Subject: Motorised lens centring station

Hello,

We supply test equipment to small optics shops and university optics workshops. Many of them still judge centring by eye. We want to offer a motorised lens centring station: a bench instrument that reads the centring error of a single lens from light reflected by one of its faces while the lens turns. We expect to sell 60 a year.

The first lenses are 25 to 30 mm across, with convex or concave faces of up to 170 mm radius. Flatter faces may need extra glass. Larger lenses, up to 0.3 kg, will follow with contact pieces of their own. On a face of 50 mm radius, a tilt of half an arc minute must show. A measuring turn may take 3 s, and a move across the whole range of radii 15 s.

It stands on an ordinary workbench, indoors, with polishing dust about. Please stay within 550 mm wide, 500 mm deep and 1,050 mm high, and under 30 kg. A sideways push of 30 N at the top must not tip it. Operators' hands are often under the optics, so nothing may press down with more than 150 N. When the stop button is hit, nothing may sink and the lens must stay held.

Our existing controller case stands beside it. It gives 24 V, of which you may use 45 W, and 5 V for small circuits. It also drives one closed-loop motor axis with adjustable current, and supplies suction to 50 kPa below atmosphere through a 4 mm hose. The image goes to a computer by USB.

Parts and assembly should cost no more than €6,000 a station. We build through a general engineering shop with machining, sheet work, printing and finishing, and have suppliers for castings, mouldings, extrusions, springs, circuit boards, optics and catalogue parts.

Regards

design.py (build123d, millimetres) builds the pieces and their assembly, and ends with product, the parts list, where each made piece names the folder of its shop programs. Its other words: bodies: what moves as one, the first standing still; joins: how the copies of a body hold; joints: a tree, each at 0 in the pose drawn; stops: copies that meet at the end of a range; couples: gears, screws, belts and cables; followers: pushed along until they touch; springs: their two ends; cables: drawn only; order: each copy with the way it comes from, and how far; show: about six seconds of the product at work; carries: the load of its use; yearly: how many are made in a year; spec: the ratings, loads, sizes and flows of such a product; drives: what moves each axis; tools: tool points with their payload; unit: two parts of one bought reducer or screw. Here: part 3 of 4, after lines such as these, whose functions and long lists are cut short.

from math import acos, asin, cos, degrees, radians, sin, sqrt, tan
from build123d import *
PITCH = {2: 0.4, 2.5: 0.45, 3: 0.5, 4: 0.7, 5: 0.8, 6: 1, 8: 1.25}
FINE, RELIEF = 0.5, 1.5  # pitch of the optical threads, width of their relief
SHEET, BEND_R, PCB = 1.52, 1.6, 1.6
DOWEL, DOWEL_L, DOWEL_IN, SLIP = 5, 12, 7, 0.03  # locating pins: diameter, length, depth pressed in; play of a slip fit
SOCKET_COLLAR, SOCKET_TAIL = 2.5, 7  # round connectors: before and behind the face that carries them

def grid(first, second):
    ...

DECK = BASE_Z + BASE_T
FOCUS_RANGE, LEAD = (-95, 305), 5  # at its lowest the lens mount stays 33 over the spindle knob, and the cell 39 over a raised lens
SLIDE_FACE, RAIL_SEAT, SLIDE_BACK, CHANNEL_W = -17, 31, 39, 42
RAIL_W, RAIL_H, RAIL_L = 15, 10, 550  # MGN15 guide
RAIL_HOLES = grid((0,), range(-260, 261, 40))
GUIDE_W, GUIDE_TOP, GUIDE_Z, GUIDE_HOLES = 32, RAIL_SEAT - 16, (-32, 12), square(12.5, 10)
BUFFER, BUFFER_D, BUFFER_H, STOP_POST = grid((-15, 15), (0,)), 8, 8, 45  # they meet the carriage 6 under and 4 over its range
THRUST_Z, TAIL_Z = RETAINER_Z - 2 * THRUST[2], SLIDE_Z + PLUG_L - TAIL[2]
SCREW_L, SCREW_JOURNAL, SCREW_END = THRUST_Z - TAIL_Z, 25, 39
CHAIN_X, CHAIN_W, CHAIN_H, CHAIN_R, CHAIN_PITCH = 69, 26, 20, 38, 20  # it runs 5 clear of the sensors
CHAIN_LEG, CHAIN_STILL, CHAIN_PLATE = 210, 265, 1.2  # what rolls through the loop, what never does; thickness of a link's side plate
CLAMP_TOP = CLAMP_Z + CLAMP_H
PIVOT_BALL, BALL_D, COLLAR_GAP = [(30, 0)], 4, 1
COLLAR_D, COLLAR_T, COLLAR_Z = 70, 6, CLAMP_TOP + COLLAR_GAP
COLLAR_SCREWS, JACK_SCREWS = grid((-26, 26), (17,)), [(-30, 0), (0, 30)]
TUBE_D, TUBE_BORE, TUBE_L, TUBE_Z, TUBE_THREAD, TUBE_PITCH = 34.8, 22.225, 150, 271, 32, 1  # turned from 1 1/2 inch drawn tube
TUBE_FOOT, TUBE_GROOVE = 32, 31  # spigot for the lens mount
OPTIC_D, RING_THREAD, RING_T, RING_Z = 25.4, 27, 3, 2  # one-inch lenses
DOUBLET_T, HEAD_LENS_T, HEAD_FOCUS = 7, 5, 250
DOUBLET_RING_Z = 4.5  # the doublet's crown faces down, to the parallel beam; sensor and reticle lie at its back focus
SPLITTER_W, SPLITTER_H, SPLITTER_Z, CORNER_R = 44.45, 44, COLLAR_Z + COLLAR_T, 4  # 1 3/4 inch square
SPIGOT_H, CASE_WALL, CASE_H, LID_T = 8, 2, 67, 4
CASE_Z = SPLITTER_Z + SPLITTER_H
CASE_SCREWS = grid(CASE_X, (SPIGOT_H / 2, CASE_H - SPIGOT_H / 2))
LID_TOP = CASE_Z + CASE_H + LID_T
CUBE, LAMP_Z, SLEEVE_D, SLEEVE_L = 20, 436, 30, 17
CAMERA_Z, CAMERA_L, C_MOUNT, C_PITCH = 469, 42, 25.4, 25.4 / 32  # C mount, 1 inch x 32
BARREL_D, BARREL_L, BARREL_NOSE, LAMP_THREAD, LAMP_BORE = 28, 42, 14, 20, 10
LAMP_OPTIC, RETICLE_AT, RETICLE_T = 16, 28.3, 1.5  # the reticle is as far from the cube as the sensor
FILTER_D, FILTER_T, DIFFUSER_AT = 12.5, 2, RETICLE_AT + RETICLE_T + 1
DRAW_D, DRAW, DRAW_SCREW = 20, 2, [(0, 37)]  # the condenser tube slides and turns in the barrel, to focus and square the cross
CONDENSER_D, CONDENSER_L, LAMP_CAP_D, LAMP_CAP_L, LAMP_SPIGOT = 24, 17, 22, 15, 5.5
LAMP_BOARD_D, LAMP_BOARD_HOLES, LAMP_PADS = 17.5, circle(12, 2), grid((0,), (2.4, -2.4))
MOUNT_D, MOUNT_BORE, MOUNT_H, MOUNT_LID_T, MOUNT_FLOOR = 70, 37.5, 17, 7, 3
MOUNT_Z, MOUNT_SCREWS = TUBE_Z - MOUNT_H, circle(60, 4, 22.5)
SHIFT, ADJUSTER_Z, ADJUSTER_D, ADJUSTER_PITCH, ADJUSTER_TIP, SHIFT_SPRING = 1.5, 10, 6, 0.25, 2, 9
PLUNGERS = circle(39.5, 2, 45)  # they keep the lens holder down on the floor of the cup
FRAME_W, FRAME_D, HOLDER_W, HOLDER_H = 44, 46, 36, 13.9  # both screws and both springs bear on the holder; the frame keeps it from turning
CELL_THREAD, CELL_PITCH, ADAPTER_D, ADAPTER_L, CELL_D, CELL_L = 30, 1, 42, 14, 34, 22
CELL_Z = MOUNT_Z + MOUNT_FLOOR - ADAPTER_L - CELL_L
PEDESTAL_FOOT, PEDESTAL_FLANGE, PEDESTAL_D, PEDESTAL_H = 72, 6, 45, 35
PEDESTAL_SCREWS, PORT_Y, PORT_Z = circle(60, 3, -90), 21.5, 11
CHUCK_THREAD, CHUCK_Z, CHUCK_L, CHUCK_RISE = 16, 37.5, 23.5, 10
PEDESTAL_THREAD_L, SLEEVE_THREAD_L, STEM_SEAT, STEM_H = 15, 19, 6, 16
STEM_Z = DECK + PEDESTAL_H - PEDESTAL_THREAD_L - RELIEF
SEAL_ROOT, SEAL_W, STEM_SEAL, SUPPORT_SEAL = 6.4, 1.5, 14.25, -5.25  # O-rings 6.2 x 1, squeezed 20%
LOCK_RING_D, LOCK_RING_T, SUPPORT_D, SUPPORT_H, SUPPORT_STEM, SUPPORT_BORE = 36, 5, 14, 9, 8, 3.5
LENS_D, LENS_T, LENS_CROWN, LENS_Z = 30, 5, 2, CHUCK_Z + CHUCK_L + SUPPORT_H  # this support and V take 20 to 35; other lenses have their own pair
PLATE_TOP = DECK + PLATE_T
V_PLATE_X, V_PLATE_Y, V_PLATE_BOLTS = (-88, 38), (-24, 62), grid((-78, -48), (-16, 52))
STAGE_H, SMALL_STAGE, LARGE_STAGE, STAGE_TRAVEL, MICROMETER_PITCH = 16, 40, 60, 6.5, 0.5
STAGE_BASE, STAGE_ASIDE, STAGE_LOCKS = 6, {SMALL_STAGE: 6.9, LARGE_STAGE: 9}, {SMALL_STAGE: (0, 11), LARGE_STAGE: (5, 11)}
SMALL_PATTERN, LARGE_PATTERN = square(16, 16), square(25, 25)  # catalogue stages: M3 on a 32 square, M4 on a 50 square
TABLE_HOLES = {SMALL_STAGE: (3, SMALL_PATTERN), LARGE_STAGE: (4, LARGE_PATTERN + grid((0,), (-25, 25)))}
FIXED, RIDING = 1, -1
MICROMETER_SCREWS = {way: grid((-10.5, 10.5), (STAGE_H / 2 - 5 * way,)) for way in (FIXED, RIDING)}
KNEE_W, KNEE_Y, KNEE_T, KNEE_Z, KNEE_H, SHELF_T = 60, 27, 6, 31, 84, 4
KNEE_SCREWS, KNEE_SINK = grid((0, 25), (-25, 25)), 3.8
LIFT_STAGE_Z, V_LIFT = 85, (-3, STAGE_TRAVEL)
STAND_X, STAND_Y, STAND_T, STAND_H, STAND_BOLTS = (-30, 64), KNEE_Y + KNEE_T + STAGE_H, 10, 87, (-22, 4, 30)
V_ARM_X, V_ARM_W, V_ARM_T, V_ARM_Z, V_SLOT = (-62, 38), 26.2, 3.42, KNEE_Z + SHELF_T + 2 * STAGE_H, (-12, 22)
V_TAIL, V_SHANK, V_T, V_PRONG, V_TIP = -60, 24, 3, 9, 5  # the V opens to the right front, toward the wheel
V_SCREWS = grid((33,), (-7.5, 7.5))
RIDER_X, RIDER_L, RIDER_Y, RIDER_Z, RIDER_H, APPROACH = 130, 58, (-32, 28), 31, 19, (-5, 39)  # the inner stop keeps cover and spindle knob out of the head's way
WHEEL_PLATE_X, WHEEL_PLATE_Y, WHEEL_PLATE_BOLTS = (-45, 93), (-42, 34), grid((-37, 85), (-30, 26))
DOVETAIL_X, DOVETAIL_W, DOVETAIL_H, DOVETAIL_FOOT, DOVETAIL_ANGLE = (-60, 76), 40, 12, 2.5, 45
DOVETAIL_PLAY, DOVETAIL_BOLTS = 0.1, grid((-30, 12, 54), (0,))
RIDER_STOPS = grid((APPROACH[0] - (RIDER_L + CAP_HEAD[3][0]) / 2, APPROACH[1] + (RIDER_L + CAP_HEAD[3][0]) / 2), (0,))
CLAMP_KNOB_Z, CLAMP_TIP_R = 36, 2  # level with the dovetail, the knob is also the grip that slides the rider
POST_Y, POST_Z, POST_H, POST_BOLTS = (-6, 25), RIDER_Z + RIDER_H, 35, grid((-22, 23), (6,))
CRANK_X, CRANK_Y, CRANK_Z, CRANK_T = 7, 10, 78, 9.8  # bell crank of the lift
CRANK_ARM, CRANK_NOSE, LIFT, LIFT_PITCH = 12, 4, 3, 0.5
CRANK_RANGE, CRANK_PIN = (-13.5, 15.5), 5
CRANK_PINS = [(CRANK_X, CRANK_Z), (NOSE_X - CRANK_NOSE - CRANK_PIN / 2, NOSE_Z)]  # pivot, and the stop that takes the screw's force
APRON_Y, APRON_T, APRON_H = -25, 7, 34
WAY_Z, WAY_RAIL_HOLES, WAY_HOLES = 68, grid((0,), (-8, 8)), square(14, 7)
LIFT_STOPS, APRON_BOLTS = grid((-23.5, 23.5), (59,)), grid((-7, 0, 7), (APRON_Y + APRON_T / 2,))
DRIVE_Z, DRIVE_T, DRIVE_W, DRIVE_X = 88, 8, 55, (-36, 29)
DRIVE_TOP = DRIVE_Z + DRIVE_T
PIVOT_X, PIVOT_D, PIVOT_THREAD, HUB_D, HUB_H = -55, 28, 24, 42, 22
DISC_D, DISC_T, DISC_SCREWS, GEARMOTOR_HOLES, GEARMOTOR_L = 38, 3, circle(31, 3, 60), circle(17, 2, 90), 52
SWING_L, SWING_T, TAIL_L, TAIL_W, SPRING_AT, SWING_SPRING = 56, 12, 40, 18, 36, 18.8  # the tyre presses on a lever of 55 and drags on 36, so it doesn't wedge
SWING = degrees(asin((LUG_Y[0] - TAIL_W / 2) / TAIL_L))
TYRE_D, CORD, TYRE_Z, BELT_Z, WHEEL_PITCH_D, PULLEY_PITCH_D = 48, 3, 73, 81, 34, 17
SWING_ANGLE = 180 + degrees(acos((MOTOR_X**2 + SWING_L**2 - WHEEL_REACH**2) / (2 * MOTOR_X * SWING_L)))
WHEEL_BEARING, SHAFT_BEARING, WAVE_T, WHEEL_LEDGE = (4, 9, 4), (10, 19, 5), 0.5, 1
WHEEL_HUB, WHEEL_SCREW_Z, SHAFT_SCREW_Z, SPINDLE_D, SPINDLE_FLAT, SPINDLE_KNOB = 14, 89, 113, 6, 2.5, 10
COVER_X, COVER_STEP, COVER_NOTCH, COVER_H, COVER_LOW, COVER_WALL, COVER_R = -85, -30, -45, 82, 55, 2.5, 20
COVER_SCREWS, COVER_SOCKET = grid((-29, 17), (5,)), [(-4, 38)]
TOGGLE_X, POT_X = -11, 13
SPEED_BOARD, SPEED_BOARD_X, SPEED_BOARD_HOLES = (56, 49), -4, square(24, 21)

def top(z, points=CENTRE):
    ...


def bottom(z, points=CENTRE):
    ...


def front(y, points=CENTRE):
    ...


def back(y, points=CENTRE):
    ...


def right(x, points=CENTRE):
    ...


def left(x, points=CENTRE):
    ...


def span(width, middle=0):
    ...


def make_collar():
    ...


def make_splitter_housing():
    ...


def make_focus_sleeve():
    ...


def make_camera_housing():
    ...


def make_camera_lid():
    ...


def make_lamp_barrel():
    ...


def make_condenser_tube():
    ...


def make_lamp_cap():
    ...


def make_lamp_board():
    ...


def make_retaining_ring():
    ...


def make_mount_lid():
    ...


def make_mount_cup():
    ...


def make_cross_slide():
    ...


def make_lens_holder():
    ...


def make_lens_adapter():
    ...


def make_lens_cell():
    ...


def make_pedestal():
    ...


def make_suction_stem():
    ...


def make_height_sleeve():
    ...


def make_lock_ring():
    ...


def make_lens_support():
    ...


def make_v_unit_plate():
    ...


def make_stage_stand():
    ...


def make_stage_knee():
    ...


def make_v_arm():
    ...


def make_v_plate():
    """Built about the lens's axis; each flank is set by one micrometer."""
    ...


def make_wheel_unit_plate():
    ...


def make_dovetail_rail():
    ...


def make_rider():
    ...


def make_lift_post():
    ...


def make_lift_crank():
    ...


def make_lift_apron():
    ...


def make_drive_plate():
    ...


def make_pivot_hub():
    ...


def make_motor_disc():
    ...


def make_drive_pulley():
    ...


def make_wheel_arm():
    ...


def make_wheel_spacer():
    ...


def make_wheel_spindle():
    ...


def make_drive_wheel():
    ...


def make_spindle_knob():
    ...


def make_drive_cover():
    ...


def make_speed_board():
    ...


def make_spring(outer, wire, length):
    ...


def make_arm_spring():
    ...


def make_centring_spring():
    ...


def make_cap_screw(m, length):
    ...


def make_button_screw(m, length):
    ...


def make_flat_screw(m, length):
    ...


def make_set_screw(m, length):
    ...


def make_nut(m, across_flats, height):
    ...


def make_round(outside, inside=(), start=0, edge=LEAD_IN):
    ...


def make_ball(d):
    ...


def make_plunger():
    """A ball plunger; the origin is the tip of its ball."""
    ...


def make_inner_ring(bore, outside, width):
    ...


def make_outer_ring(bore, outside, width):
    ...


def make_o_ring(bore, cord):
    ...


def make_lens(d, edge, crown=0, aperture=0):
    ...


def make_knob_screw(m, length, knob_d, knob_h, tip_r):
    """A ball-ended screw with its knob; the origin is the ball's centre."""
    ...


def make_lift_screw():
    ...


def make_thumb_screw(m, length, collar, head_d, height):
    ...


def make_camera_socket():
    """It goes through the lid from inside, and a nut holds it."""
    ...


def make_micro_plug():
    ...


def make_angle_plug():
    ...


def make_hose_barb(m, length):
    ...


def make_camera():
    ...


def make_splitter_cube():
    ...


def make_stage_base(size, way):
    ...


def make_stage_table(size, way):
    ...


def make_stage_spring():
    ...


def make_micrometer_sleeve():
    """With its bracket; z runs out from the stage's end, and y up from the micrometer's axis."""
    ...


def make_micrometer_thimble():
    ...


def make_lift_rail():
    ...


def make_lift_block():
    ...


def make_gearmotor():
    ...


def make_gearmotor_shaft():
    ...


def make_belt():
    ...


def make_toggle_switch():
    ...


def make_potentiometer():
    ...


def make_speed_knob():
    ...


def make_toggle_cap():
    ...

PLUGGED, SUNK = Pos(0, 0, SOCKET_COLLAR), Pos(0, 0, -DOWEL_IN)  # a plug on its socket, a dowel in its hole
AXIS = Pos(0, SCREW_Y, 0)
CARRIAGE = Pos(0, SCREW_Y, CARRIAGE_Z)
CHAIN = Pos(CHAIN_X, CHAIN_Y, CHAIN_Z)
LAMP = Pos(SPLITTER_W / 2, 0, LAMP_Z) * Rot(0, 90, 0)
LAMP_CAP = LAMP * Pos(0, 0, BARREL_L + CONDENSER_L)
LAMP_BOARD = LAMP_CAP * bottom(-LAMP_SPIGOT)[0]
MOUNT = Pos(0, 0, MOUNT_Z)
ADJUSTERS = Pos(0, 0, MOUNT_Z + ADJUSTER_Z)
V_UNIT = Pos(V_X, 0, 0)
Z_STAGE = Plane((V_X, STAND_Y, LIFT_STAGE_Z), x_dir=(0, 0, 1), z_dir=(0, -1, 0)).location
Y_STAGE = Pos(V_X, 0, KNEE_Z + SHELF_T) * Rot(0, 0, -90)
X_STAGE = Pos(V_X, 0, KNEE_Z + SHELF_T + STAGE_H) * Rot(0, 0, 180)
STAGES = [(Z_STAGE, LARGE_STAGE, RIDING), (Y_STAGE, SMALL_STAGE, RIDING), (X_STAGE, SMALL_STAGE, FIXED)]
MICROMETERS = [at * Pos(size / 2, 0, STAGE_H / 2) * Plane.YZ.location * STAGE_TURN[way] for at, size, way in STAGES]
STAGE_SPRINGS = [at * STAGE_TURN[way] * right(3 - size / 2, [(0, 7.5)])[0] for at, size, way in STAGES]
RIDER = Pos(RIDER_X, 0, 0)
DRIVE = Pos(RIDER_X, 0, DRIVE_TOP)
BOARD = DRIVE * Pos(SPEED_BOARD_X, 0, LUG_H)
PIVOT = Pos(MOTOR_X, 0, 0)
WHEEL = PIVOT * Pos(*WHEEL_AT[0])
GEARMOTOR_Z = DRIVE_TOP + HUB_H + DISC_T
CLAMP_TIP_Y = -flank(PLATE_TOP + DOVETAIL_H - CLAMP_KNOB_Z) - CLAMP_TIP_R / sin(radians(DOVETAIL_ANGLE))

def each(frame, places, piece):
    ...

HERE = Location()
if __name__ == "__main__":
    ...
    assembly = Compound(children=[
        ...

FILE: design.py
        *each(HERE, top(TUBE_Z + DOUBLET_RING_Z) + top(CELL_Z + RING_Z), make_retaining_ring()),  # Retaining ring
        Pos(0, 0, COLLAR_Z) * make_collar(),  # Collar-1
        *each(HERE, top(SPLITTER_Z, COLLAR_SCREWS), make_cap_screw(4, 16)),  # Collar screw
        *each(HERE, top(CLAMP_TOP + 12, JACK_SCREWS), make_cap_screw(3, 12)),  # Jack screw
        *each(HERE, top(COLLAR_Z - BALL_D / 2, PIVOT_BALL), make_ball(BALL_D)),  # Pivot ball
        Pos(0, 0, SPLITTER_Z) * make_splitter_housing(),  # Splitter housing-1
        Pos(0, 0, LAMP_Z) * make_splitter_cube(),  # Splitter cube-1
        Pos(0, 0, CAMERA_Z) * make_focus_sleeve(),  # Focus sleeve-1
        *each(HERE, back((SLEEVE_D - 0.05) / 2 + 5, [(0, CASE_Z + SPIGOT_H / 2)]), make_set_screw(3, 5)),  # Sleeve set screw
        Pos(0, 0, CAMERA_Z) * make_camera(),  # Camera-1
        Pos(0, 0, CASE_Z) * make_camera_housing(),  # Camera housing-1
        Pos(0, 0, CASE_Z + CASE_H) * make_camera_lid(),  # Camera lid-1
        *each(Pos(0, 0, CASE_Z), back(SPLITTER_W / 2, CASE_SCREWS), make_button_screw(3, 6)),  # Housing screw
        Pos(0, 0, CAMERA_Z + CAMERA_L) * make_micro_plug(),  # Micro plug-1
        Pos(0, 0, LID_TOP) * make_camera_socket(),  # Camera socket-1
        Pos(0, 0, LID_TOP) * make_nut(12, 15, SOCKET_COLLAR),  # Lid nut-1
        Pos(0, 0, LID_TOP) * PLUGGED * make_angle_plug(),  # Camera plug-1
        LAMP * make_lamp_barrel(),  # Lamp barrel-1
        LAMP * Pos(0, 0, RETICLE_AT) * make_lens(LAMP_OPTIC, RETICLE_T),  # Reticle-1
        LAMP * Pos(0, 0, DIFFUSER_AT) * make_lens(FILTER_D, RETICLE_T),  # Diffuser-1
        LAMP * Pos(0, 0, DIFFUSER_AT + RETICLE_T) * make_lens(FILTER_D, FILTER_T),  # Green glass-1
        LAMP * Pos(0, 0, BARREL_L) * make_condenser_tube(),  # Condenser tube-1
        *each(LAMP, back((DRAW_D - SLIP) / 2 + 4, DRAW_SCREW), make_set_screw(3, 4)),  # Barrel set screw
        LAMP * Pos(0, 0, BARREL_L + 1) * make_lens(LAMP_OPTIC, 2, 3, 15),  # Condenser lens-1
        LAMP_CAP * make_lamp_cap(),  # Lamp cap-1
        LAMP_CAP * make_round([(7.4, 7)], [(6.4, 7)], 3 - LAMP_SPIGOT, 0),  # Lead bush-1
        LAMP_BOARD * make_lamp_board(),  # Lamp board-1
        *each(LAMP_BOARD, top(PCB, LAMP_BOARD_HOLES), make_cap_screw(2, 6)),  # Lamp board screw
        Pos(0, 0, TUBE_Z) * make_mount_lid(),  # Mount lid-1
        *each(Pos(0, 0, TUBE_Z + MOUNT_LID_T / 2), back(TUBE_GROOVE / 2 + 6) + left(-TUBE_GROOVE / 2 - 6), make_set_screw(3, 6)),  # Mount set screw
        *each(HERE, top(TUBE_Z + MOUNT_LID_T, MOUNT_SCREWS), make_flat_screw(3, 12)),  # Mount screw
        MOUNT * make_mount_cup(),  # Mount cup-1
        MOUNT * Pos(0, 0, MOUNT_FLOOR) * make_cross_slide(),  # Cross slide-1
        MOUNT * Pos(0, 0, MOUNT_FLOOR) * make_lens_holder(),  # Lens holder-1
        *each(ADJUSTERS, left(-HOLDER_W / 2 - ADJUSTER_TIP) + front(-HOLDER_W / 2 - ADJUSTER_TIP), make_knob_screw(ADJUSTER_D, 30, 14, 12, ADJUSTER_TIP)),  # Centring screw
        *each(ADJUSTERS, right(HOLDER_W / 2) + back(HOLDER_W / 2), make_centring_spring()),  # Centring spring
        *each(ADJUSTERS, right(HOLDER_W / 2 + SHIFT_SPRING + 4) + back(HOLDER_W / 2 + SHIFT_SPRING + 4), make_set_screw(5, 4)),  # Preload screw
        *each(MOUNT, top(MOUNT_FLOOR + HOLDER_H, PLUNGERS), make_plunger()),  # Ball plunger
        Pos(0, 0, CELL_Z + CELL_L) * make_lens_adapter(),  # Lens adapter-1
        Pos(0, 0, CELL_Z) * make_lens_cell(),  # Lens cell-1
        Pos(0, 0, CELL_Z + RING_Z + RING_T) * make_lens(OPTIC_D, HEAD_LENS_T, 1, 21),  # Head lens-1

        Pos(0, 0, DECK) * make_pedestal(),  # Pedestal-1
        *each(HERE, top(DECK + PEDESTAL_FLANGE, PEDESTAL_SCREWS), make_flat_screw(4, 12)),  # Pedestal screw
        *each(HERE, back(PORT_Y, [(0, DECK + PORT_Z)]), make_hose_barb(5, 4)),  # Hose barb
        Pos(0, 0, CHUCK_Z) * make_height_sleeve(),  # Height sleeve-1
        Pos(0, 0, STEM_Z) * make_suction_stem(),  # Suction stem-1
        Pos(0, 0, DECK + PEDESTAL_H) * make_lock_ring(),  # Lock ring-1
        Pos(0, 0, CHUCK_Z + CHUCK_L) * make_lens_support(),  # Lens support-1
        *each(HERE, top(STEM_Z + STEM_SEAL) + top(CHUCK_Z + CHUCK_L + SUPPORT_SEAL), make_o_ring(6.2, 1)),  # Chuck O-ring
        Pos(0, 0, LENS_Z) * make_lens(LENS_D, LENS_T, LENS_CROWN, LENS_D - 1),  # Reference lens-1

        V_UNIT * Pos(0, 0, DECK) * make_v_unit_plate(),  # V unit plate-1
        *each(V_UNIT, top(PLATE_TOP - 6, V_PLATE_BOLTS), make_cap_screw(5, 12)),  # V unit bolt
        V_UNIT * Pos(0, STAND_Y, PLATE_TOP) * make_stage_stand(),  # Stage stand-1
        *each(V_UNIT, bottom(DECK + 4.5, grid(STAND_BOLTS, (STAND_Y + STAND_T / 2,))), make_cap_screw(4, 16)),  # Stand bolt
        Z_STAGE * make_stage_base(LARGE_STAGE, RIDING),  # Height stage base-1
        Z_STAGE * make_stage_table(LARGE_STAGE, RIDING),  # Height stage table-1
        STAGE_SPRINGS[0] * make_spring(5.4, 0.7, LARGE_STAGE - 8),  # Height stage spring-1
        Y_STAGE * make_stage_base(SMALL_STAGE, RIDING),  # Cross stage base-1
        Y_STAGE * make_stage_table(SMALL_STAGE, RIDING),  # Cross stage table-1
        STAGE_SPRINGS[1] * make_stage_spring(),  # Cross stage spring-1
        X_STAGE * make_stage_base(SMALL_STAGE, FIXED),  # Stage base-1
        X_STAGE * make_stage_table(SMALL_STAGE, FIXED),  # Stage table-1
        STAGE_SPRINGS[2] * make_stage_spring(),  # Stage spring-1
        *each(HERE, MICROMETERS, make_micrometer_sleeve()),  # Micrometer sleeve
        *each(HERE, MICROMETERS, make_micrometer_thimble()),  # Micrometer thimble
        *each(HERE, [at * on for at, size, way in STAGES for on in right(size / 2 + 3, MICROMETER_SCREWS[way])], make_cap_screw(2, 8)),  # Micrometer screw
        *each(HERE, [at * back(size / 2 + 1, [STAGE_LOCKS[size]])[0] for at, size, _ in STAGES], make_thumb_screw(3, 5, 3, 9.5, 10)),  # Stage lock
        *each(Z_STAGE, top(STAGE_BASE - 4, LARGE_PATTERN), make_cap_screw(4, 10)),  # Height stage screw
        *each(HERE, [at * on for at in (Y_STAGE, X_STAGE) for on in top(STAGE_BASE - 3, SMALL_PATTERN)], make_cap_screw(3, 6)),  # Stage screw
        V_UNIT * Pos(0, KNEE_Y, KNEE_Z) * make_stage_knee(),  # Stage knee-1
        *each(Z_STAGE, top(STAGE_H + KNEE_T - KNEE_SINK, KNEE_SCREWS), make_cap_screw(4, 8)),  # Knee screw
        V_UNIT * Pos(0, 0, V_ARM_Z) * make_v_arm(),  # V arm-1

        *each(X_STAGE, top(STAGE_H, SMALL_PATTERN), make_cap_screw(3, 5)),  # Arm guide screw
        V_UNIT * Pos(0, 0, V_ARM_Z + V_ARM_T) * make_thumb_screw(4, 8, 6, 16, 9.5),  # Thumb screw-1
        Pos(0, 0, V_ARM_Z + V_ARM_T) * make_v_plate(),  # V plate-1
        *each(V_UNIT, top(V_ARM_Z + V_ARM_T + V_T, V_SCREWS), make_button_screw(3, 6)),  # V plate screw

        RIDER * Pos(0, 0, DECK) * make_wheel_unit_plate(),  # Wheel unit plate-1
        *each(RIDER, top(PLATE_TOP - 6, WHEEL_PLATE_BOLTS), make_cap_screw(5, 12)),  # Wheel unit bolt
        RIDER * Pos(0, 0, PLATE_TOP) * make_dovetail_rail(),  # Dovetail rail-1
        *each(RIDER, top(PLATE_TOP + DOVETAIL_H - 4.5, DOVETAIL_BOLTS), make_cap_screw(4, 16)),  # Dovetail bolt
        *each(RIDER, top(PLATE_TOP + DOVETAIL_H, RIDER_STOPS), make_cap_screw(3, 6)),  # Rider stop screw
        RIDER * Pos(0, 0, RIDER_Z) * make_rider(),  # Rider-1
        *each(RIDER, front(CLAMP_TIP_Y, [(0, CLAMP_KNOB_Z)]), make_knob_screw(5, 25, 22, 12, CLAMP_TIP_R)),  # Clamp screw
        RIDER * Pos(0, 0, POST_Z) * make_lift_post(),  # Lift post-1
        *each(RIDER, bottom(PLATE_TOP + DOVETAIL_H + 4.5, POST_BOLTS), make_cap_screw(4, 12)),  # Post bolt
        *each(RIDER, front(CRANK_Y, [(CRANK_X, CRANK_Z)]), make_lift_crank()),  # Lift crank
        *each(RIDER, front(POST_Y[1], CRANK_PINS), make_round([(CRANK_PIN, 30)])),  # Crank pin
        *each(RIDER, right(CRANK_X + CRANK_NOSE, [(CRANK_Y, CRANK_Z - CRANK_ARM)]), make_lift_screw()),  # Lift screw
        RIDER * Pos(0, POST_Y[0], WAY_Z) * make_lift_rail(),  # Lift rail-1
        RIDER * Pos(0, POST_Y[0], WAY_Z) * make_lift_block(),  # Lift block-1
        *each(RIDER * Pos(0, 0, WAY_Z), front(POST_Y[0] - 3, WAY_RAIL_HOLES), make_cap_screw(3, 8)),  # Lift rail screw
        RIDER * Pos(0, APRON_Y, DRIVE_Z) * make_lift_apron(),  # Lift apron-1
        *each(RIDER * Pos(0, 0, WAY_Z), front(APRON_Y + 3, WAY_HOLES), make_cap_screw(3, 8)),  # Apron screw
        *each(RIDER, front(APRON_Y + 3, LIFT_STOPS), make_cap_screw(4, 20)),  # Lift stop screw
        DRIVE * make_drive_plate(),  # Drive plate-1
        *each(DRIVE, top(0, APRON_BOLTS), make_cap_screw(3, 16)),  # Drive plate screw
        PIVOT * Pos(0, 0, DRIVE_TOP) * make_wheel_arm(),  # Wheel arm-1
        PIVOT * Pos(0, 0, DRIVE_TOP) * make_pivot_hub(),  # Pivot hub-1
        *each(PIVOT, back(0, [(SPRING_AT, DRIVE_TOP + SWING_T / 2)]), make_arm_spring()),  # Arm spring
        *each(PIVOT, back(SWING_SPRING + 6, [(SPRING_AT, DRIVE_TOP + SWING_T / 2)]), make_set_screw(8, 6)),  # Pressure screw
        PIVOT * Pos(0, 0, DRIVE_Z) * make_inner_ring(*SHAFT_BEARING),  # Pulley bearing inner-1
        PIVOT * Pos(0, 0, DRIVE_Z) * make_outer_ring(*SHAFT_BEARING),  # Pulley bearing outer-1
        PIVOT * Pos(0, 0, GEARMOTOR_Z - DISC_T) * make_motor_disc(),  # Motor disc-1
        *each(PIVOT, top(GEARMOTOR_Z, DISC_SCREWS), make_cap_screw(3, 8)),  # Disc screw
        PIVOT * Pos(0, 0, GEARMOTOR_Z) * make_gearmotor(),  # Gearmotor-1
        PIVOT * Pos(0, 0, GEARMOTOR_Z) * make_gearmotor_shaft(),  # Gearmotor shaft-1
        *each(PIVOT, bottom(GEARMOTOR_Z - DISC_T, GEARMOTOR_HOLES), make_flat_screw(3, 8)),  # Gearmotor screw
        PIVOT * Pos(0, 0, BELT_Z) * make_drive_pulley(),  # Drive pulley-1
        *each(PIVOT, right(1.5 + 4, [(0, SHAFT_SCREW_Z)]), make_set_screw(3, 4)),  # Pulley set screw
        *each(WHEEL, top(DRIVE_TOP + WHEEL_LEDGE) + top(DRIVE_TOP + SWING_T - WHEEL_BEARING[2]), make_inner_ring(*WHEEL_BEARING)),  # Wheel bearing inner
        *each(WHEEL, top(DRIVE_TOP + WHEEL_LEDGE) + top(DRIVE_TOP + SWING_T - WHEEL_BEARING[2]), make_outer_ring(*WHEEL_BEARING)),  # Wheel bearing outer
        WHEEL * Pos(0, 0, DRIVE_TOP + SWING_T - WHEEL_BEARING[2] - WAVE_T) * make_round([(8.8, WAVE_T)], [(6.8, WAVE_T)], edge=0),  # Wave washer-1
        WHEEL * Pos(0, 0, DRIVE_TOP + WHEEL_LEDGE + WHEEL_BEARING[2]) * make_wheel_spacer(),  # Wheel spacer-1
        WHEEL * Pos(0, 0, DRIVE_TOP) * make_wheel_spindle(),  # Wheel spindle-1
        WHEEL * Pos(0, 0, DRIVE_TOP + SWING_T) * make_spindle_knob(),  # Spindle knob-1
        WHEEL * Pos(0, 0, TYRE_Z) * make_drive_wheel(),  # Drive wheel-1
        *each(WHEEL, right(SPINDLE_FLAT + 4, [(0, WHEEL_SCREW_Z)]), make_set_screw(3, 4)),  # Wheel set screw
        WHEEL * Pos(0, 0, TYRE_Z) * make_o_ring(TYRE_D - 2 * CORD, CORD),  # Tyre-1
        PIVOT * Pos(0, 0, BELT_Z) * Rot(0, 0, SWING_ANGLE) * make_belt(),  # Belt-1
        BOARD * make_speed_board(),  # Speed board-1
        *each(BOARD, top(PCB, SPEED_BOARD_HOLES), make_cap_screw(2.5, 6)),  # Speed board screw
        DRIVE * make_drive_cover(),  # Drive cover-1
        *each(DRIVE, front(-DRIVE_W / 2, COVER_SCREWS) + back(DRIVE_W / 2, COVER_SCREWS), make_button_screw(3, 8)),  # Cover screw
        DRIVE * Pos(TOGGLE_X, 0, COVER_LOW) * make_toggle_switch(),  # Toggle switch-1
        DRIVE * Pos(TOGGLE_X, 0, COVER_LOW) * make_nut(6, 8, 1.6),  # Switch nut-1
        DRIVE * Pos(TOGGLE_X, 0, COVER_LOW + 5) * make_toggle_cap(),  # Toggle cap-1
        DRIVE * Pos(POT_X, 0, COVER_LOW) * make_potentiometer(),  # Potentiometer-1
        DRIVE * Pos(POT_X, 0, COVER_LOW) * make_nut(7, 10, 2),  # Potentiometer nut-1
        DRIVE * Pos(POT_X, 0, COVER_LOW + 2.5) * make_speed_knob(),  # Speed knob-1
        DRIVE * front(DRIVE_W / 2 - COVER_WALL, COVER_SOCKET)[0] * make_nut(12, 15, 4),  # Socket nut-1
    ])


# ---- The product ----
ALU, PROFILE, BRASS, STAINLESS, ACETAL = "aluminium 6061-T6", "aluminium 6063-T6", "brass C360", "stainless steel 303", "acetal (POM)"
BLUE, BLACK, SILVER, WHITE = "#0c8fd0 anodised aluminium", "#1b1d22 anodised aluminium", "#d0d3d9 anodised aluminium", "#eef0f2 plastic"
X, Y, Z = [1, 0, 0], [0, 1, 0], [0, 0, 1]
ABOVE, BELOW, FRONT, BACK, LEFT, RIGHT = Z, [0, 0, -1], [0, -1, 0], Y, [-1, 0, 0], X
FOCUS_MOTOR = "NEMA 23 closed-loop stepper motor, 1.8 deg, 1.2 N m, 2.8 A, with 1000-line encoder and spring-applied 24 V 4 W brake of 0.5 N m"
THRUST_PAIR = "angular contact ball bearing 708A, 8 x 22 x 7, matched DF pair with light preload, axial limit 1.4 kN"
BALL_SCREW = "ball screw 12 x 5 with SFS1205 nut and machined ends"
GUIDE = "MGN15 linear guide, rail 550 with two preloaded blocks"
LIFT_GUIDE = "miniature ball slide 40 x 26, stroke 6"
HEIGHT_STAGE = "crossed-roller slide stage 60 x 60, travel 13, Z type with the bracket on its table"
CROSS_STAGE = "crossed-roller slide stage 40 x 40, travel 13, Z type with the bracket on its table"
FEED_STAGE = "crossed-roller slide stage 40 x 40, travel 13"
MICROMETER = "micrometer head 13 mm, 0.5 a turn, with stage bracket"
DRAG_CHAIN = "cable drag chain 15 x 21, R38, 40 links with end brackets and cable clamps"
GEARMOTOR = "DC gear motor 25 mm, 24 V 1 W, 150:1, 40 rpm"


def thread(male, d, pitch, place, start, end):
    """A thread along the z of a place."""
    return {"male": male, "d": d, "pitch": pitch, "from": list((place * Pos(0, 0, start)).position), "to": list((place * Pos(0, 0, end)).position)}


def male(d, pitch, start, end):
    return [thread(True, d, pitch, HERE, start, end)]


def female(d, pitch, start, end, places=(HERE,)):
    return [thread(False, d, pitch, place, start, end) for place in places]


def table_threads(size):
    m, holes = TABLE_HOLES[size]
    return female(m, PITCH[m], 0, -7, top(STAGE_H, holes)) + female(4, 0.7, STAGE_H, 10.6) + female(3, 0.5, 0, -5, back(size / 2, [STAGE_LOCKS[size]]))


def bracket_threads(size, way):
    return female(2, 0.4, 0, -6, right(size / 2, MICROMETER_SCREWS[way]))


def made(names, material, finish, threads=(), **more):
    return {name: {"folder": name.lower().replace(" ", "_"), "material": material, "finish": finish, **({"threads": threads} if threads else {}), **more} for name in names.split(", ")}


def unit(name, what, finish, material, grams, threads=(), **more):
    return {name: {"bought": what, "finish": finish, "material": material, "grams": grams, **({"threads": threads} if threads else {}), **more}}


STANDARD = {
    "ISO4762 M2x6": "Lamp board screw", "ISO4762 M2x8": "Micrometer screw", "ISO4762 M2.5x6": "Speed board screw", "ISO4762 M3x5": "Arm guide screw", "ISO4762 M3x6": "Rider stop screw, Stage screw",
    "ISO4762 M3x8": "Lift rail screw, Apron screw, Disc screw", "ISO4762 M3x10": "Retainer screw", "ISO4762 M3x12": "Rail screw, Jack screw",
    "ISO4762 M3x16": "Drive plate screw", "ISO4762 M3x30": "Guide screw", "ISO4762 M4x8": "Knee screw", "ISO4762 M4x10": "Height stage screw",
    "ISO4762 M4x12": "Box screw, Block screw, Motor screw, Post bolt", "ISO4762 M4x16": "Head plate screw, Collar screw, Stand bolt, Dovetail bolt",
    "ISO4762 M4x20": "Flange screw, Lift stop screw", "ISO4762 M4x50": "Slide bolt", "ISO4762 M4x55": "Tie bolt", "ISO4762 M5x12": "V unit bolt, Wheel unit bolt",
    "ISO4762 M5x16": "Arm bolt", "ISO4762 M5x20": "Outrigger bolt", "ISO4762 M5x30": "Lap bolt", "ISO4762 M8x50": "Column bolt", "ISO4762 M8x30": "Foot bolt",
    "ISO7380 M3x6": "Strip screw, Bracket screw, Housing screw, V plate screw",
    "ISO7380 M3x8": "Sensor screw, Cover screw", "ISO7380 M3x10": "Panel screw, Sensor plate screw, Chain screw", "ISO7380 M4x10": "Tray screw, Column cap screw",
    "ISO10642 M3x8": "Gearmotor screw", "ISO10642 M3x12": "Cap screw, Mount screw", "ISO10642 M4x12": "Pedestal screw",
    "ISO4026 M3x4": "Pulley set screw, Wheel set screw, Barrel set screw", "ISO4026 M3x5": "Sleeve set screw", "ISO4026 M3x6": "Mount set screw", "ISO4026 M5x4": "Preload screw",
    "ISO4026 M6x12": "Tube set screw", "ISO4026 M8x6": "Pressure screw", "ISO10511 M3": "Chain nut",
    "ISO2338 5x12": "Column dowel, Slide dowel, Head dowel, Lap dowel", "ISO2338 5x30": "Crank pin", "ISO2338 6x20": "Foot dowel",
    "BALL 4": "Pivot ball", "BEARING 626": "Tail bearing inner, Tail bearing outer",
    "BEARING 684": "Wheel bearing inner, Wheel bearing outer", "BEARING 6800": "Pulley bearing inner, Pulley bearing outer",
    "ORING 6.2x1": "Chuck O-ring", "FOOT 20x3": "Rubber foot", "GLAND M12": "Gland",
}
RING_SEAT = female(RING_THREAD, FINE, 0, RING_Z + RING_T + 1)
DOUBLET_SEAT = female(RING_THREAD, FINE, 0, DOUBLET_RING_Z + RING_T + 1)

pieces = {
    **made("Base, Head plate, Head arm, Head clamp, Collar, Mount lid, Mount cup, V unit plate, Wheel unit plate, Wheel arm", ALU, BLUE),
    **made("Column foot, Outrigger, Junction box, Socket panel, Camera lid, Stage stand, Stage knee, Dovetail rail, Rider, Lift post, Lift apron", ALU, BLACK),
    **made("End block, Bearing block, Bearing retainer, Coupling housing, Motor plate, Carriage, Motor disc, Drive wheel", ALU, SILVER),
    **made("Column", PROFILE, BLACK),
    **made("Slide body, Camera housing", PROFILE, SILVER),
    **made("Chain tray, V arm", "stainless steel 304", "stainless steel"),
    **made("Cover strip", "stainless steel 304", "#969aa4 stainless steel"),
    **made("Column cap", "aluminium 5052-H32", BLACK),
    **made("Chain bracket", "steel DC01", "#6c6f78 paint"),
    **made("Sensor plate", "aluminium 5052-H32", SILVER),
    **made("Bearing spacer, Drive pulley", STAINLESS, "stainless steel"),
    **made("Cross slide, Lift crank, Wheel spacer, Suction stem", BRASS, "brass"),
    **made("Carriage cap, Lens support, V plate", ACETAL, WHITE),
    **made("Drive cover", "PA12", "#e6e9ec paint"),
    **made("Lamp board, Speed board", "FR4", "green plastic"),
    **made("Arm spring, Centring spring", "stainless steel 304", "stainless steel"),
    **made("Tube", ALU, "aluminium", male(TUBE_THREAD, TUBE_PITCH, TUBE_L, TUBE_L - 7) + DOUBLET_SEAT, inside="black paint"),
    **made("Splitter housing", ALU, BLUE, female(TUBE_THREAD, TUBE_PITCH, 0, 7) + female(BARREL_NOSE, FINE, 0, -7, right(SPLITTER_W / 2, [(0, LAMP_Z - SPLITTER_Z)])), inside="black paint"),
    **made("Focus sleeve", ALU, BLACK, male(C_MOUNT, C_PITCH, 4.5, RELIEF)),
    **made("Lamp barrel", ALU, BLUE, male(BARREL_NOSE, FINE, -6.5, -RELIEF)),
    **made("Condenser tube", ALU, BLUE, female(LAMP_THREAD, FINE, CONDENSER_L, CONDENSER_L - 6.5)),
    **made("Lamp cap", ALU, BLACK, male(LAMP_THREAD, FINE, -LAMP_SPIGOT, -RELIEF) + female(8, FINE, LAMP_CAP_L, LAMP_CAP_L - 8)),
    **made("Retaining ring", ALU, BLACK, male(RING_THREAD, FINE, RING_T, 0)),
    **made("Lens holder", ALU, BLACK, female(CELL_THREAD, CELL_PITCH, 0, HOLDER_H)),
    **made("Lens adapter", ALU, BLUE, male(CELL_THREAD, CELL_PITCH, ADAPTER_L + 8, ADAPTER_L + RELIEF) + female(CELL_THREAD, CELL_PITCH, 0, 7)),
    **made("Lens cell", ALU, BLACK, male(CELL_THREAD, CELL_PITCH, CELL_L + 5.5, CELL_L + RELIEF) + RING_SEAT),
    **made("Pedestal", ALU, BLACK, female(CHUCK_THREAD, 1, PEDESTAL_H, PEDESTAL_H - PEDESTAL_THREAD_L)),
    **made("Height sleeve", STAINLESS, "stainless steel", male(CHUCK_THREAD, 1, 0, SLEEVE_THREAD_L)),
    **made("Lock ring", ACETAL, WHITE, female(CHUCK_THREAD, 1, LOCK_RING_T, 0)),
    **made("Drive plate", ALU, BLUE, female(PIVOT_THREAD, 1, 0, -DRIVE_T, top(0, [(PIVOT_X, 0)]))),
    **made("Pivot hub", BRASS, "brass", male(PIVOT_THREAD, 1, -DRIVE_T, -2)),
    **made("Wheel spindle", STAINLESS, "stainless steel", male(3, 0.5, SWING_T + 6, SWING_T + RELIEF)),
    **made("Spindle knob", ALU, SILVER, female(3, 0.5, 0, 7)),
    **{name: {"bought": what, **({"finish": "stainless steel"} if what.startswith("ISO") else {})} for what, names in STANDARD.items() for name in names.split(", ")},
    **unit("Focus motor", FOCUS_MOTOR, "#33383f paint", "steel", 620),
    **unit("Focus rotor", FOCUS_MOTOR, "steel", "steel", 260),
    **unit("Focus brake", FOCUS_MOTOR, "#33383f paint", "steel", 280),
    **unit("Focus encoder", FOCUS_MOTOR, "#33383f paint", "aluminium", 60),
    **unit("Thrust bearing inner", THRUST_PAIR, "steel", "steel", 4),
    **unit("Thrust bearing outer", THRUST_PAIR, "steel", "steel", 8),
    **unit("Coupling", "flexible clamp coupling 25 x 30, bores 6.35 and 8", "aluminium", "aluminium", 32),
    **unit("Ball screw", BALL_SCREW, "steel", "steel", 500, male(8, 1, SCREW_L + SCREW_JOURNAL, SCREW_L + 16)),
    **unit("Locknut", "bearing locknut RN8, M8 x 1, with locking set screw", "blackened steel", "steel", 6, female(8, 1, 0, 6.5)),
    **unit("Ball nut", BALL_SCREW, "steel", "steel", 110),
    **unit("Guide rail", GUIDE, "steel", "steel", 580),
    **unit("Guide block", GUIDE, "steel", "steel", 59, female(3, 0.5, 0, -4.5, front(-16, GUIDE_HOLES))),
    **unit("Buffer", "rubber buffer 8 x 8, 70 Shore A, with M3 stud", "black rubber", "rubber", 1.2, male(3, 0.5, 0, -6)),
    **unit("Stop post", "steel hexagon spacer M3 x 45, male and female", "zinc steel", "steel", 9, male(3, 0.5, 0, -6) + female(3, 0.5, STOP_POST, STOP_POST - 8)),
    **unit("Limit sensor", "slotted photo sensor EE-SX672, 24 V 35 mA", "black plastic", "PBT", 4),
    **unit("Chain fixed run", DRAG_CHAIN, "#202026 plastic", "PA6", 72),
    **unit("Chain loop", DRAG_CHAIN, "#202026 plastic", "PA6", 88),
    **unit("Chain moving run", DRAG_CHAIN, "#202026 plastic", "PA6", 58),
    **unit("Window grommet", "rubber edge grommet strip for 1.5 sheet, 197 long", "black rubber", "rubber", 1),
    **unit("Lead bush", "nylon bush 7.4 x 6.4 x 9.5", "white plastic", "PA6", 0.1),
    **unit("Cable clip", "nylon P-clip 8", "black plastic", "PA6", 1),
    **unit("Panel socket", "keyed panel connector M16, 8 male pins, 5 A", "nickel", "brass", 18, male(16, 1, 0, -SOCKET_TAIL)),
    **unit("Signal socket", "panel connector M12, A-coded, 12 male pins, 1.5 A", "nickel", "brass", 12, male(12, 1, 0, -SOCKET_TAIL)),
    **unit("Fuse holder", "panel fuse holder M12 with 5 x 20 fuse T500 mA", "black plastic", "PBT", 6, male(12, 1, 0, -SOCKET_TAIL)),
    **unit("Motor socket", "keyed panel socket M16, 12 pins, 3 A", "nickel", "brass", 18, male(16, 1, 0, -SOCKET_TAIL)),
    **unit("Motor plug", "keyed plug M16, 12 pins, 3 A", "nickel", "brass", 24),
    **unit("Upper limit socket", "keyed panel socket M8, 3 pins, 3 A", "nickel", "brass", 5, male(8, FINE, 0, -SOCKET_TAIL)),
    **unit("Upper limit plug", "keyed plug M8, 3 pins, 3 A", "nickel", "brass", 6),
    **unit("Lower limit socket", "keyed panel socket M8, 4 pins, 3 A", "nickel", "brass", 5, male(8, FINE, 0, -SOCKET_TAIL)),
    **unit("Lower limit plug", "keyed plug M8, 4 pins, 3 A", "nickel", "brass", 6),
    **unit("Small socket", "keyed panel socket M8, 2 pins, 3 A", "nickel", "brass", 5, male(8, FINE, 0, -SOCKET_TAIL)),
    **unit("Small plug", "keyed push-pull plug M8, 2 pins, 3 A", "nickel", "brass", 6),
    **unit("Supply socket", "panel connector M12, T-coded for DC power, 4 pins, 12 A", "nickel", "brass", 12, male(12, 1.5, 0, -SOCKET_TAIL)),
    **unit("Supply plug", "plug M12, T-coded for DC power, 4 pins, 12 A", "nickel", "brass", 14),
    **unit("Socket nut", "panel nut M12 x 1.5", "nickel", "brass", 2.5, female(12, 1.5, 0, 4)),
    **unit("USB socket", "keyed USB 3 panel socket M12, 9 pins, push-pull", "black plastic", "PA6", 6, male(12, 1, 0, -SOCKET_TAIL)),
    **unit("USB plug", "keyed USB 3 plug M12, 9 pins, push-pull", "black plastic", "PA6", 6),
    **unit("Camera socket", "keyed USB 3 panel socket M12, 9 pins, push-pull, rear mounting", "black plastic", "PA6", 6, male(12, 1, SOCKET_COLLAR, -LID_T)),
    **unit("Lid nut", "panel nut M12 x 1", "blackened steel", "steel", 1.5, female(12, 1, 0, SOCKET_COLLAR)),
    **unit("Camera plug", "keyed right-angle USB 3 plug M12, 9 pins, push-pull", "black plastic", "PA6", 6),
    **unit("Micro plug", "angled USB 3 micro-B plug on a flat lead, 100 long", "black plastic", "PA6", 2),
    **unit("Suction inlet", "bulkhead union M12 x 1 for 4 mm hose", "nickel", "brass", 10, male(12, 1, 0, -7)),
    **unit("Hose barb", "barb fitting M5 for 4 mm hose, with seal", "brass", "brass", 2, male(5, 0.8, 0, -4)),
    **unit("Camera", "monochrome USB camera 29 x 29, C mount, 1.6 MP global shutter, 5 V 2.5 W", "black paint", "aluminium", 65, female(C_MOUNT, C_PITCH, 0, 6)),
    **unit("Splitter cube", "beam splitter cube 20 mm, 50:50", "clear", "glass", 20),
    **unit("Collimator doublet", "achromatic doublet 25.4, focus 200, back focus 194", "clear", "glass", 11),
    **unit("Head lens", f"achromatic lens 25.4, focus {HEAD_FOCUS}", "clear", "glass", 8),
    **unit("Reticle", "chrome-on-glass reticle 16, clear cross", "chrome", "glass", 1),
    **unit("Diffuser", "ground glass diffuser 12.5", "clear", "glass", 1),
    **unit("Green glass", "band-pass glass 12.5, 525 nm", "clear", "glass", 1),
    **unit("Condenser lens", "aspheric condenser lens 16, focus 12", "clear", "glass", 2),
    **unit("Reference lens", "plano-convex lens 30", "clear", "glass", 11),
    **unit("Centring screw", "fine adjuster M6 x 0.25 with ball tip and knob", "blackened steel", "steel", 11, male(ADJUSTER_D, ADJUSTER_PITCH, 0, 29)),
    **unit("Ball plunger", "spring ball plunger M3 x 7, 3 N", "stainless steel", "steel", 0.3, male(3, 0.5, 0.2, MOUNT_LID_T)),
    **unit("Height stage base", HEIGHT_STAGE, BLACK, "aluminium", 110),
    **unit("Height stage table", HEIGHT_STAGE, BLACK, "aluminium", 90, table_threads(LARGE_STAGE) + bracket_threads(LARGE_STAGE, RIDING)),
    **unit("Height stage spring", HEIGHT_STAGE, "steel", "spring steel", 2),
    **unit("Cross stage base", CROSS_STAGE, BLACK, "aluminium", 40),
    **unit("Cross stage table", CROSS_STAGE, BLACK, "aluminium", 45, table_threads(SMALL_STAGE) + bracket_threads(SMALL_STAGE, RIDING)),
    **unit("Cross stage spring", CROSS_STAGE, "steel", "spring steel", 1),
    **unit("Stage base", FEED_STAGE, BLACK, "aluminium", 40, bracket_threads(SMALL_STAGE, FIXED)),
    **unit("Stage table", FEED_STAGE, BLACK, "aluminium", 45, table_threads(SMALL_STAGE)),
    **unit("Stage spring", FEED_STAGE, "steel", "spring steel", 1),
    **unit("Micrometer sleeve", MICROMETER, "stainless steel", "steel", 22, female(5, MICROMETER_PITCH, 17, 35)),
    **unit("Micrometer thimble", MICROMETER, "stainless steel", "steel", 24, male(5, MICROMETER_PITCH, 10, 42)),
    **unit("Stage lock", "knurled lock screw M3 x 5", "stainless steel", "steel", 4, male(3, 0.5, 0, -5)),
    **unit("Thumb screw", "knurled thumb screw DIN 464 M4 x 8", "stainless steel", "steel", 8, male(4, 0.7, 0, -8)),
    **unit("Clamp screw", "knob screw M5 x 25 with brass ball tip", "black plastic", "steel", 10, male(5, 0.8, 0, 24)),
    **unit("Lift screw", "fine adjuster M6 x 0.5 with flat tip and knob", "stainless steel", "steel", 20, male(6, LIFT_PITCH, 0, 38)),
    **unit("Lift rail", LIFT_GUIDE, "steel", "steel", 30),
    **unit("Lift block", LIFT_GUIDE, "steel", "steel", 55, female(3, 0.5, 0, -5, front(-12, WAY_HOLES))),
    **unit("Gearmotor", GEARMOTOR, "steel", "steel", 90, female(3, 0.5, 0, -6, bottom(0, GEARMOTOR_HOLES))),
    **unit("Gearmotor shaft", GEARMOTOR, "steel", "steel", 1.8),
    **unit("Wave washer", "wave washer 6.8 x 8.8 for bearing preload, free height 1", "steel", "spring steel", 0.1),
    **unit("Tyre", "polyurethane friction ring 42 x 3", "#8d9691 rubber", "rubber", 1.2),
    **unit("Belt", "endless round polyurethane belt 3 x 185", "#1f9a6c rubber", "rubber", 1.5),
    **unit("Toggle switch", "miniature toggle switch 28 V 3 A", "nickel", "steel", 5, male(6, 0.75, -COVER_WALL, 4)),
    **unit("Switch nut", "panel nut M6 x 0.75", "nickel", "brass", 0.4, female(6, 0.75, 0, 1.6)),
    **unit("Toggle cap", "silicone toggle cap", "#d8405a plastic", "silicone", 0.2),
    **unit("Potentiometer", "panel potentiometer 16 mm, 100k linear", "steel", "steel", 8, male(7, 0.75, -COVER_WALL, 4)),
    **unit("Potentiometer nut", "panel nut M7 x 0.75", "nickel", "brass", 0.6, female(7, 0.75, 0, 2)),
    **unit("Speed knob", "push-on knob 15 for 6 mm D shaft", "black plastic", "ABS", 2),
}


def copies(*names):
    """"Pin" is Pin-1, ("Pin", 3) is Pin-1 to Pin-3, and ("Pin", 4, 6) is Pin-4 to Pin-6."""
    out = []
    for name in names:
        if isinstance(name, tuple):
            out += [f"{name[0]}-{k}" for k in range(name[1] if name[2:] else 1, name[-1] + 1)]
        else:
            out.append(name if name[0] == "@" or name[-1].isdigit() else name + "-1")
    return out


bodies = {
    "frame": copies("Base"),
    "ball screw": copies("Ball screw", "Tail bearing inner", ("Thrust bearing inner", 2), "Bearing spacer", "Locknut", "Coupling", "Focus rotor"),
    "carriage": copies(
        "Carriage", ("Guide block", 2), ("Guide screw", 8), "Ball nut", ("Flange screw", 4), ("Carriage cap", 2), ("Cap screw", 4), "Chain bracket",
        ("Bracket screw", 2), "Chain moving run", ("Chain screw", 4, 5), ("Chain nut", 4, 5),
        ("Head dowel", 2), "Head plate", ("Head plate screw", 4), "Head arm", ("Arm bolt", 4), ("Lap dowel", 2), "Head clamp", "Pivot ball",
        ("Lap bolt", 4), ("Tube set screw", 2), "Tube", "Collimator doublet", "Retaining ring", "Collar", ("Collar screw", 2), ("Jack screw", 2), "Splitter housing",
        "Splitter cube", "Focus sleeve", "Sleeve set screw", "Camera", "Camera housing", "Camera lid", ("Housing screw", 4), "Micro plug", "Camera socket", "Lid nut", "Camera plug",
        "Lamp barrel", "Barrel set screw", "Reticle", "Diffuser", "Green glass", "Condenser tube", "Condenser lens", "Lamp cap", "Lead bush", "Lamp board", ("Lamp board screw", 2),
        "Small socket", "Small plug", "Mount lid", ("Mount set screw", 2), ("Mount screw", 4), "Mount cup", ("Centring spring", 2), ("Preload screw", 2), ("Ball plunger", 2)),
    "chain loop": copies("Chain loop"),
    "x knob": copies("Centring screw-1"),
    "y knob": copies("Centring screw-2"),
    "cross slide": copies("Cross slide"),
    "head lens": copies("Lens holder", "Lens adapter", "Lens cell", "Head lens", "Retaining ring-2"),
    "chuck": copies("Height sleeve", "Lens support", "Chuck O-ring-2"),
    "lock ring": copies("Lock ring"),
    "lens": copies("Reference lens"),
    "z thimble": copies("Micrometer thimble-1"),
    "knee": copies("Height stage table", "Stage lock-1", "Stage knee", ("Knee screw", 4), "Cross stage base", "Cross stage spring", "Micrometer sleeve-1", ("Micrometer screw", 2), ("Stage screw", 4)),
    "y thimble": copies("Micrometer thimble-2"),
    "y table": copies("Cross stage table", "Stage lock-2", "Stage base", "Stage spring", ("Micrometer sleeve", 2, 3), ("Micrometer screw", 3, 6), ("Stage screw", 5, 8)),
    "x thimble": copies("Micrometer thimble-3"),
    "x table": copies("Stage table", "Stage lock-3", ("Arm guide screw", 4)),
    "thumb screw": copies("Thumb screw"),
    "v arm": copies("V arm", "V plate", ("V plate screw", 2)),
    "rider": copies("Rider", "Lift post", ("Post bolt", 2), ("Crank pin", 2), "Lift rail", ("Lift rail screw", 2)),
    "clamp screw": copies("Clamp screw"),
    "lift screw": copies("Lift screw"),
    "crank": copies("Lift crank"),
    "drive": copies(
        "Drive plate", "Lift block", "Lift apron", ("Apron screw", 4), ("Lift stop screw", 2), ("Drive plate screw", 3), "Pivot hub", "Arm spring", "Pressure screw",
        "Pulley bearing outer", "Motor disc", ("Disc screw", 3), "Gearmotor", ("Gearmotor screw", 2), "Speed board", ("Speed board screw", 4), "Drive cover",
        ("Cover screw", 4), "Toggle switch", "Switch nut", "Toggle cap", "Potentiometer", "Potentiometer nut", "Speed knob", "Supply socket", "Socket nut", "Supply plug"),
    "pulley": copies("Drive pulley", "Gearmotor shaft", "Pulley set screw", "Pulley bearing inner"),
    "wheel arm": copies("Wheel arm", ("Wheel bearing outer", 2), "Wheel spacer", "Wave washer", "Belt"),
    "wheel": copies("Wheel spindle", ("Wheel bearing inner", 2), "Spindle knob", "Drive wheel", "Wheel set screw", "Tyre"),
}


def join(how, base, *names):
    return [[name, *copies(base), how] for name in copies(*names)]


joins = [
    *join("press", "Base", ("Foot dowel", 2)), *join("press", "Carriage", ("Head dowel", 2)), *join("press", "Lift post", ("Crank pin", 2)),
    *join("press", "Column foot", ("Column dowel", 2)), *join("press", "Column", ("Slide dowel", 2)), *join("press", "Head arm", ("Lap dowel", 2)),
    *join("press", "Toggle switch", "Toggle cap"), *join("press", "Potentiometer", "Speed knob"),
    *join("press", "Camera", "Micro plug"),
    *[[plug, plug.replace("plug", "socket"), "press"]
      for plug in copies("Camera plug", "USB plug", "Motor plug", "Upper limit plug", "Lower limit plug", ("Small plug", 2), ("Supply plug", 2))],
    *join("clamp", "Coupling", "Ball screw", "Focus rotor"),
    *join("glue", "Base", ("Rubber foot", 4)), *join("glue", "Outrigger", ("Rubber foot", 5, 6)),
    *join("glue", "Chain tray", "Window grommet"), *join("glue", "Lamp cap", "Lead bush"),
    *join("glue", "Splitter housing", "Splitter cube"), *join("glue", "Condenser tube", "Reticle", "Diffuser", "Green glass", "Condenser lens"), *join("glue", "Drive wheel", "Tyre"),
    # Retaining compound; the wave washer preloads the wheel's bearings while it cures
    *join("glue", "Ball screw", "Tail bearing inner"), *join("glue", "Pivot hub", "Pulley bearing outer"), *join("glue", "Drive pulley", "Pulley bearing inner"),
    *join("glue", "Wheel arm", ("Wheel bearing outer", 2)), *join("glue", "Wheel spindle", ("Wheel bearing inner", 2)), *join("glue", "Pedestal", "Suction stem"),
]


def at(place, x=0, y=0, z=0):
    return list((place * Pos(x, y, z)).position)


def joint(name, kind, on, moves, place, axis, limits=None, **more):
    return {"name": name, "type": kind, "on": on, "moves": moves, "at": place, "axis": axis, **({"range": list(limits)} if limits else {}), **more}


def screw_joint(name, on, moves, place, axis, pitch, travel, **more):
    return joint(name, "screw", on, moves, place, axis, [360 * mm / pitch for mm in travel], pitch=pitch, **more)


LENS_OFF = {"lens.slide": 20}  # the lens is lifted away while V and wheel are set for another size
# The hand screws have their working ranges; turned on outward they come off their threads
joints = [
    joint("focus", "slide", "frame", "carriage", at(CARRIAGE, y=RAIL_SEAT - RAIL_H / 2), Z, FOCUS_RANGE),
    joint("ball screw", "hinge", "frame", "ball screw", at(AXIS, z=THRUST_Z), Z),
    joint("chain loop", "slide", "frame", "chain loop", at(CHAIN, 0, CHAIN_R, CHAIN_LEG), Z, [end / 2 for end in FOCUS_RANGE]),
    screw_joint("x knob", "carriage", "x knob", at(ADJUSTERS, x=-MOUNT_D / 2), X, ADJUSTER_PITCH, span(2 * SHIFT)),
    screw_joint("y knob", "carriage", "y knob", at(ADJUSTERS, y=-MOUNT_D / 2), Y, ADJUSTER_PITCH, span(2 * SHIFT)),
    joint("head lens x", "slide", "carriage", "cross slide", at(ADJUSTERS), X, span(2 * SHIFT)),
    joint("head lens y", "slide", "cross slide", "head lens", at(ADJUSTERS), Y, span(2 * SHIFT)),
    screw_joint("chuck height", "frame", "chuck", [0, 0, DECK + PEDESTAL_H], Z, 1, (0, CHUCK_RISE), holds_by=copies("Lock ring", "Pedestal")),
    screw_joint("chuck lock", "chuck", "lock ring", [0, 0, DECK + PEDESTAL_H], Z, 1, (-CHUCK_RISE, 1.5), after={"chuck height": 360 * CHUCK_RISE}),
    joint("lens", "turn-slide", "chuck", "lens", [0, 0, LENS_Z], Z, range={"slide": [0, 20], "turn": [-3600, 3600]}, lifts_off=True, comes_out=True),
    joint("v height", "slide", "frame", "knee", at(Z_STAGE, z=STAGE_H / 2), Z, V_LIFT),
    screw_joint("z micrometer", "knee", "z thimble", at(MICROMETERS[0]), BELOW, MICROMETER_PITCH, V_LIFT),
    joint("v across", "slide", "knee", "y table", at(Y_STAGE, z=STAGE_H / 2), Y, span(2 * STAGE_TRAVEL)),
    screw_joint("y micrometer", "y table", "y thimble", at(MICROMETERS[1]), Y, MICROMETER_PITCH, span(2 * STAGE_TRAVEL), after=LENS_OFF),
    screw_joint("x micrometer", "y table", "x thimble", at(MICROMETERS[2]), X, MICROMETER_PITCH, span(2 * STAGE_TRAVEL), after=LENS_OFF),
    joint("v along", "slide", "y table", "x table", at(X_STAGE, z=STAGE_H / 2), X, span(2 * STAGE_TRAVEL)),
    screw_joint("v clamp", "x table", "thumb screw", at(V_UNIT, z=V_ARM_Z), Z, PITCH[4], (0, PITCH[4])),
    joint("v slot", "slide", "x table", "v arm", at(V_UNIT, z=V_ARM_Z), X, (-V_SLOT[1], -V_SLOT[0]), after={"v clamp": 90, **LENS_OFF}, holds_by=copies("Thumb screw", "V arm")),
    joint("wheel approach", "slide", "frame", "rider", at(RIDER, z=CLAMP_KNOB_Z), X, APPROACH, after={"rider clamp": 180, **LENS_OFF}, holds_by=copies("Clamp screw", "Dovetail rail")),
    screw_joint("rider clamp", "rider", "clamp screw", at(RIDER, 0, RIDER_Y[0], CLAMP_KNOB_Z), FRONT, PITCH[5], (0, PITCH[5])),
    screw_joint("lift screw", "rider", "lift screw", at(RIDER, RIDER_L / 2, CRANK_Y, CRANK_Z - CRANK_ARM), LEFT, LIFT_PITCH, (-2.8, 3.2)),
    joint("crank", "hinge", "rider", "crank", at(RIDER, CRANK_X, CRANK_Y, CRANK_Z), Y, CRANK_RANGE),
    joint("wheel height", "slide", "rider", "drive", at(RIDER, 0, POST_Y[0] - 4, WAY_Z), Z, span(2 * LIFT)),
    joint("pulley", "hinge", "drive", "pulley", at(PIVOT, z=DRIVE_Z), Z),
    joint("arm swing", "hinge", "drive", "wheel arm", at(PIVOT, z=DRIVE_TOP), Z, span(2 * SWING), after=LENS_OFF),
    joint("wheel", "hinge", "wheel arm", "wheel", at(WHEEL, z=DRIVE_TOP), Z),
]


def stops(name, limits, low, high):
    return [{"joint": name, "at": limit, "between": copies(*pair)} for limit, pair in zip(limits, (low, high))]


def follower(name, moved, pusher, toward):
    return {"joint": name, "between": copies(moved, pusher), "toward": toward}


def spring(name, fixed, moving, place, length):
    return {"copy": name, "from": [fixed, at(place)], "to": [moving, at(place, z=length)]}


def put(way, travel, *names, **more):
    return {"put": copies(*names), "from": way, "travel": travel, **more}


def group(name, first, *steps):
    return {"group": name, "steps": [{"put": copies(*first.split(", "))}, *steps]}


def under_table(table, stage, size, way, screw, first):
    """Before its micrometer and lock are on, a stage's table is pushed each way to bare the screws of its base."""
    along = stage.x_axis.direction * STAGE_ASIDE[size]
    return [put(way, 30, (screw, k, k + 1), aside={table: list(shift)}) for k, shift in ((first, along), (first + 2, -along))]


# Set screws, spring plugs, the spindle knob and the screws of carriage and motors get threadlocker; slides and pivots are greased.
order = [
    {"put": copies("Base")},
    put(BELOW, 10, ("Rubber foot", 4)),
    put(ABOVE, 25, ("Foot dowel", 2)),
    group("column", "Column foot", put(ABOVE, 20, ("Column dowel", 2)), put(ABOVE, 20, "Column"), put(BELOW, 65, ("Column bolt", 4)),
          put(ABOVE, 10, "Column cap"), put(ABOVE, 20, ("Column cap screw", 2)), put(BELOW, 20, "Outrigger"), put(BELOW, 30, ("Outrigger bolt", 2)), put(BELOW, 10, ("Rubber foot", 5, 6))),
    put(ABOVE, 30, "@column"),
    put(ABOVE, 40, ("Foot bolt", 4)),

    group("carriage", "Carriage", put(ABOVE, 320, "Ball screw", "Ball nut"), put(ABOVE, 30, ("Flange screw", 4))),
    group("end block", "End block", put(ABOVE, 15, "Tail bearing inner", "Tail bearing outer"), put(ABOVE, 15, ("Stop post", 2)), put(ABOVE, 15, ("Buffer", 2))),
    group("bearing block", "Bearing block", put(BELOW, 15, ("Buffer", 3, 4))),
    group("motor", "Focus motor, Focus rotor, Focus brake, Focus encoder", put(BELOW, 30, "Coupling")),

    group("slide", "Slide body",
          put(FRONT, 60, "Guide rail"), put(FRONT, 60, ("Rail screw", len(RAIL_HOLES))), put(BELOW, 300, ("Guide block", 2)),
          put(FRONT, 60, "@carriage"), put(FRONT, 50, ("Guide screw", 8)),
          put(BELOW, 90, "@end block"), put(ABOVE, 100, "@bearing block"), put(BACK, 25, ("Block screw", 4)),
          put(ABOVE, 50, "Thrust bearing inner-1", "Thrust bearing outer-1"), put(ABOVE, 50, "Thrust bearing inner-2", "Thrust bearing outer-2"),
          put(ABOVE, 40, "Bearing spacer"), put(ABOVE, 40, "Locknut"), put(ABOVE, 40, "Bearing retainer"), put(ABOVE, 40, ("Retainer screw", 4)),
          put(ABOVE, 40, "Coupling housing"), put(ABOVE, 20, "Motor plate"), put(ABOVE, 70, ("Tie bolt", 4)),
          put(ABOVE, 50, "@motor"), put(ABOVE, 110, ("Motor screw", 4)),
          put(FRONT, 20, "Cover strip"), put(FRONT, 20, ("Strip screw", 4)), put(FRONT, 20, ("Carriage cap", 2)), put(FRONT, 20, ("Cap screw", 4)),
          put(FRONT, 20, ("Head dowel", 2))),
    put(FRONT, 20, ("Slide dowel", 2)), put(FRONT, 30, "@slide"),
    put(FRONT, 80, ("Slide bolt", 2), ("Slide bolt", 4, 9), ("Slide bolt", 11, 14)),
    put(FRONT, 80, "Slide bolt-3", "Slide bolt-10", aside={name: [0, 0, 100] for name in copies(  # the carriage is run up to bare these two
        "Carriage", ("Guide block", 2), ("Guide screw", 8), "Ball nut", ("Flange screw", 4), ("Carriage cap", 2), ("Cap screw", 4), ("Head dowel", 2))}),
    put(RIGHT, 20, ("Sensor plate", 2)), put(RIGHT, 20, ("Sensor plate screw", 4)), put(RIGHT, 20, ("Limit sensor", 2)), put(RIGHT, 20, ("Sensor screw", 4)),
    put(BACK, 30, "Chain tray"), put(BACK, 10, "Window grommet"), put(BACK, 20, ("Cable clip", 4)), put(BACK, 20, ("Tray screw", 4)),
    put(RIGHT, 30, "Chain bracket"), put(RIGHT, 60, ("Bracket screw", 2)),
    {"put": copies("Chain fixed run", "Chain loop", "Chain moving run"), "in_place": "threaded"},
    put(FRONT, 20, ("Chain screw", 3)), put(BACK, 10, ("Chain nut", 3)), put(BACK, 20, ("Chain screw", 4, 5)), put(FRONT, 10, ("Chain nut", 4, 5)),
    # Box and panel are wired on the bench, with slack to hold the panel aside; on the machine every lead is only plugged in
    group("junction box", "Junction box", put(ABOVE, 20, "Motor socket", "Upper limit socket", "Lower limit socket", "Small socket-2", "USB socket-1"), put(LEFT, 20, "Supply socket-2", "Gland")),
    group("socket panel", "Socket panel", put(BACK, 35, "Panel socket", "Signal socket", "USB socket-2", "Fuse holder", "Suction inlet")),
    put(BACK, 40, "@junction box"), put(BACK, 60, ("Box screw", 4)), put(BACK, 35, "@socket panel"), put(BACK, 20, ("Panel screw", 4)),
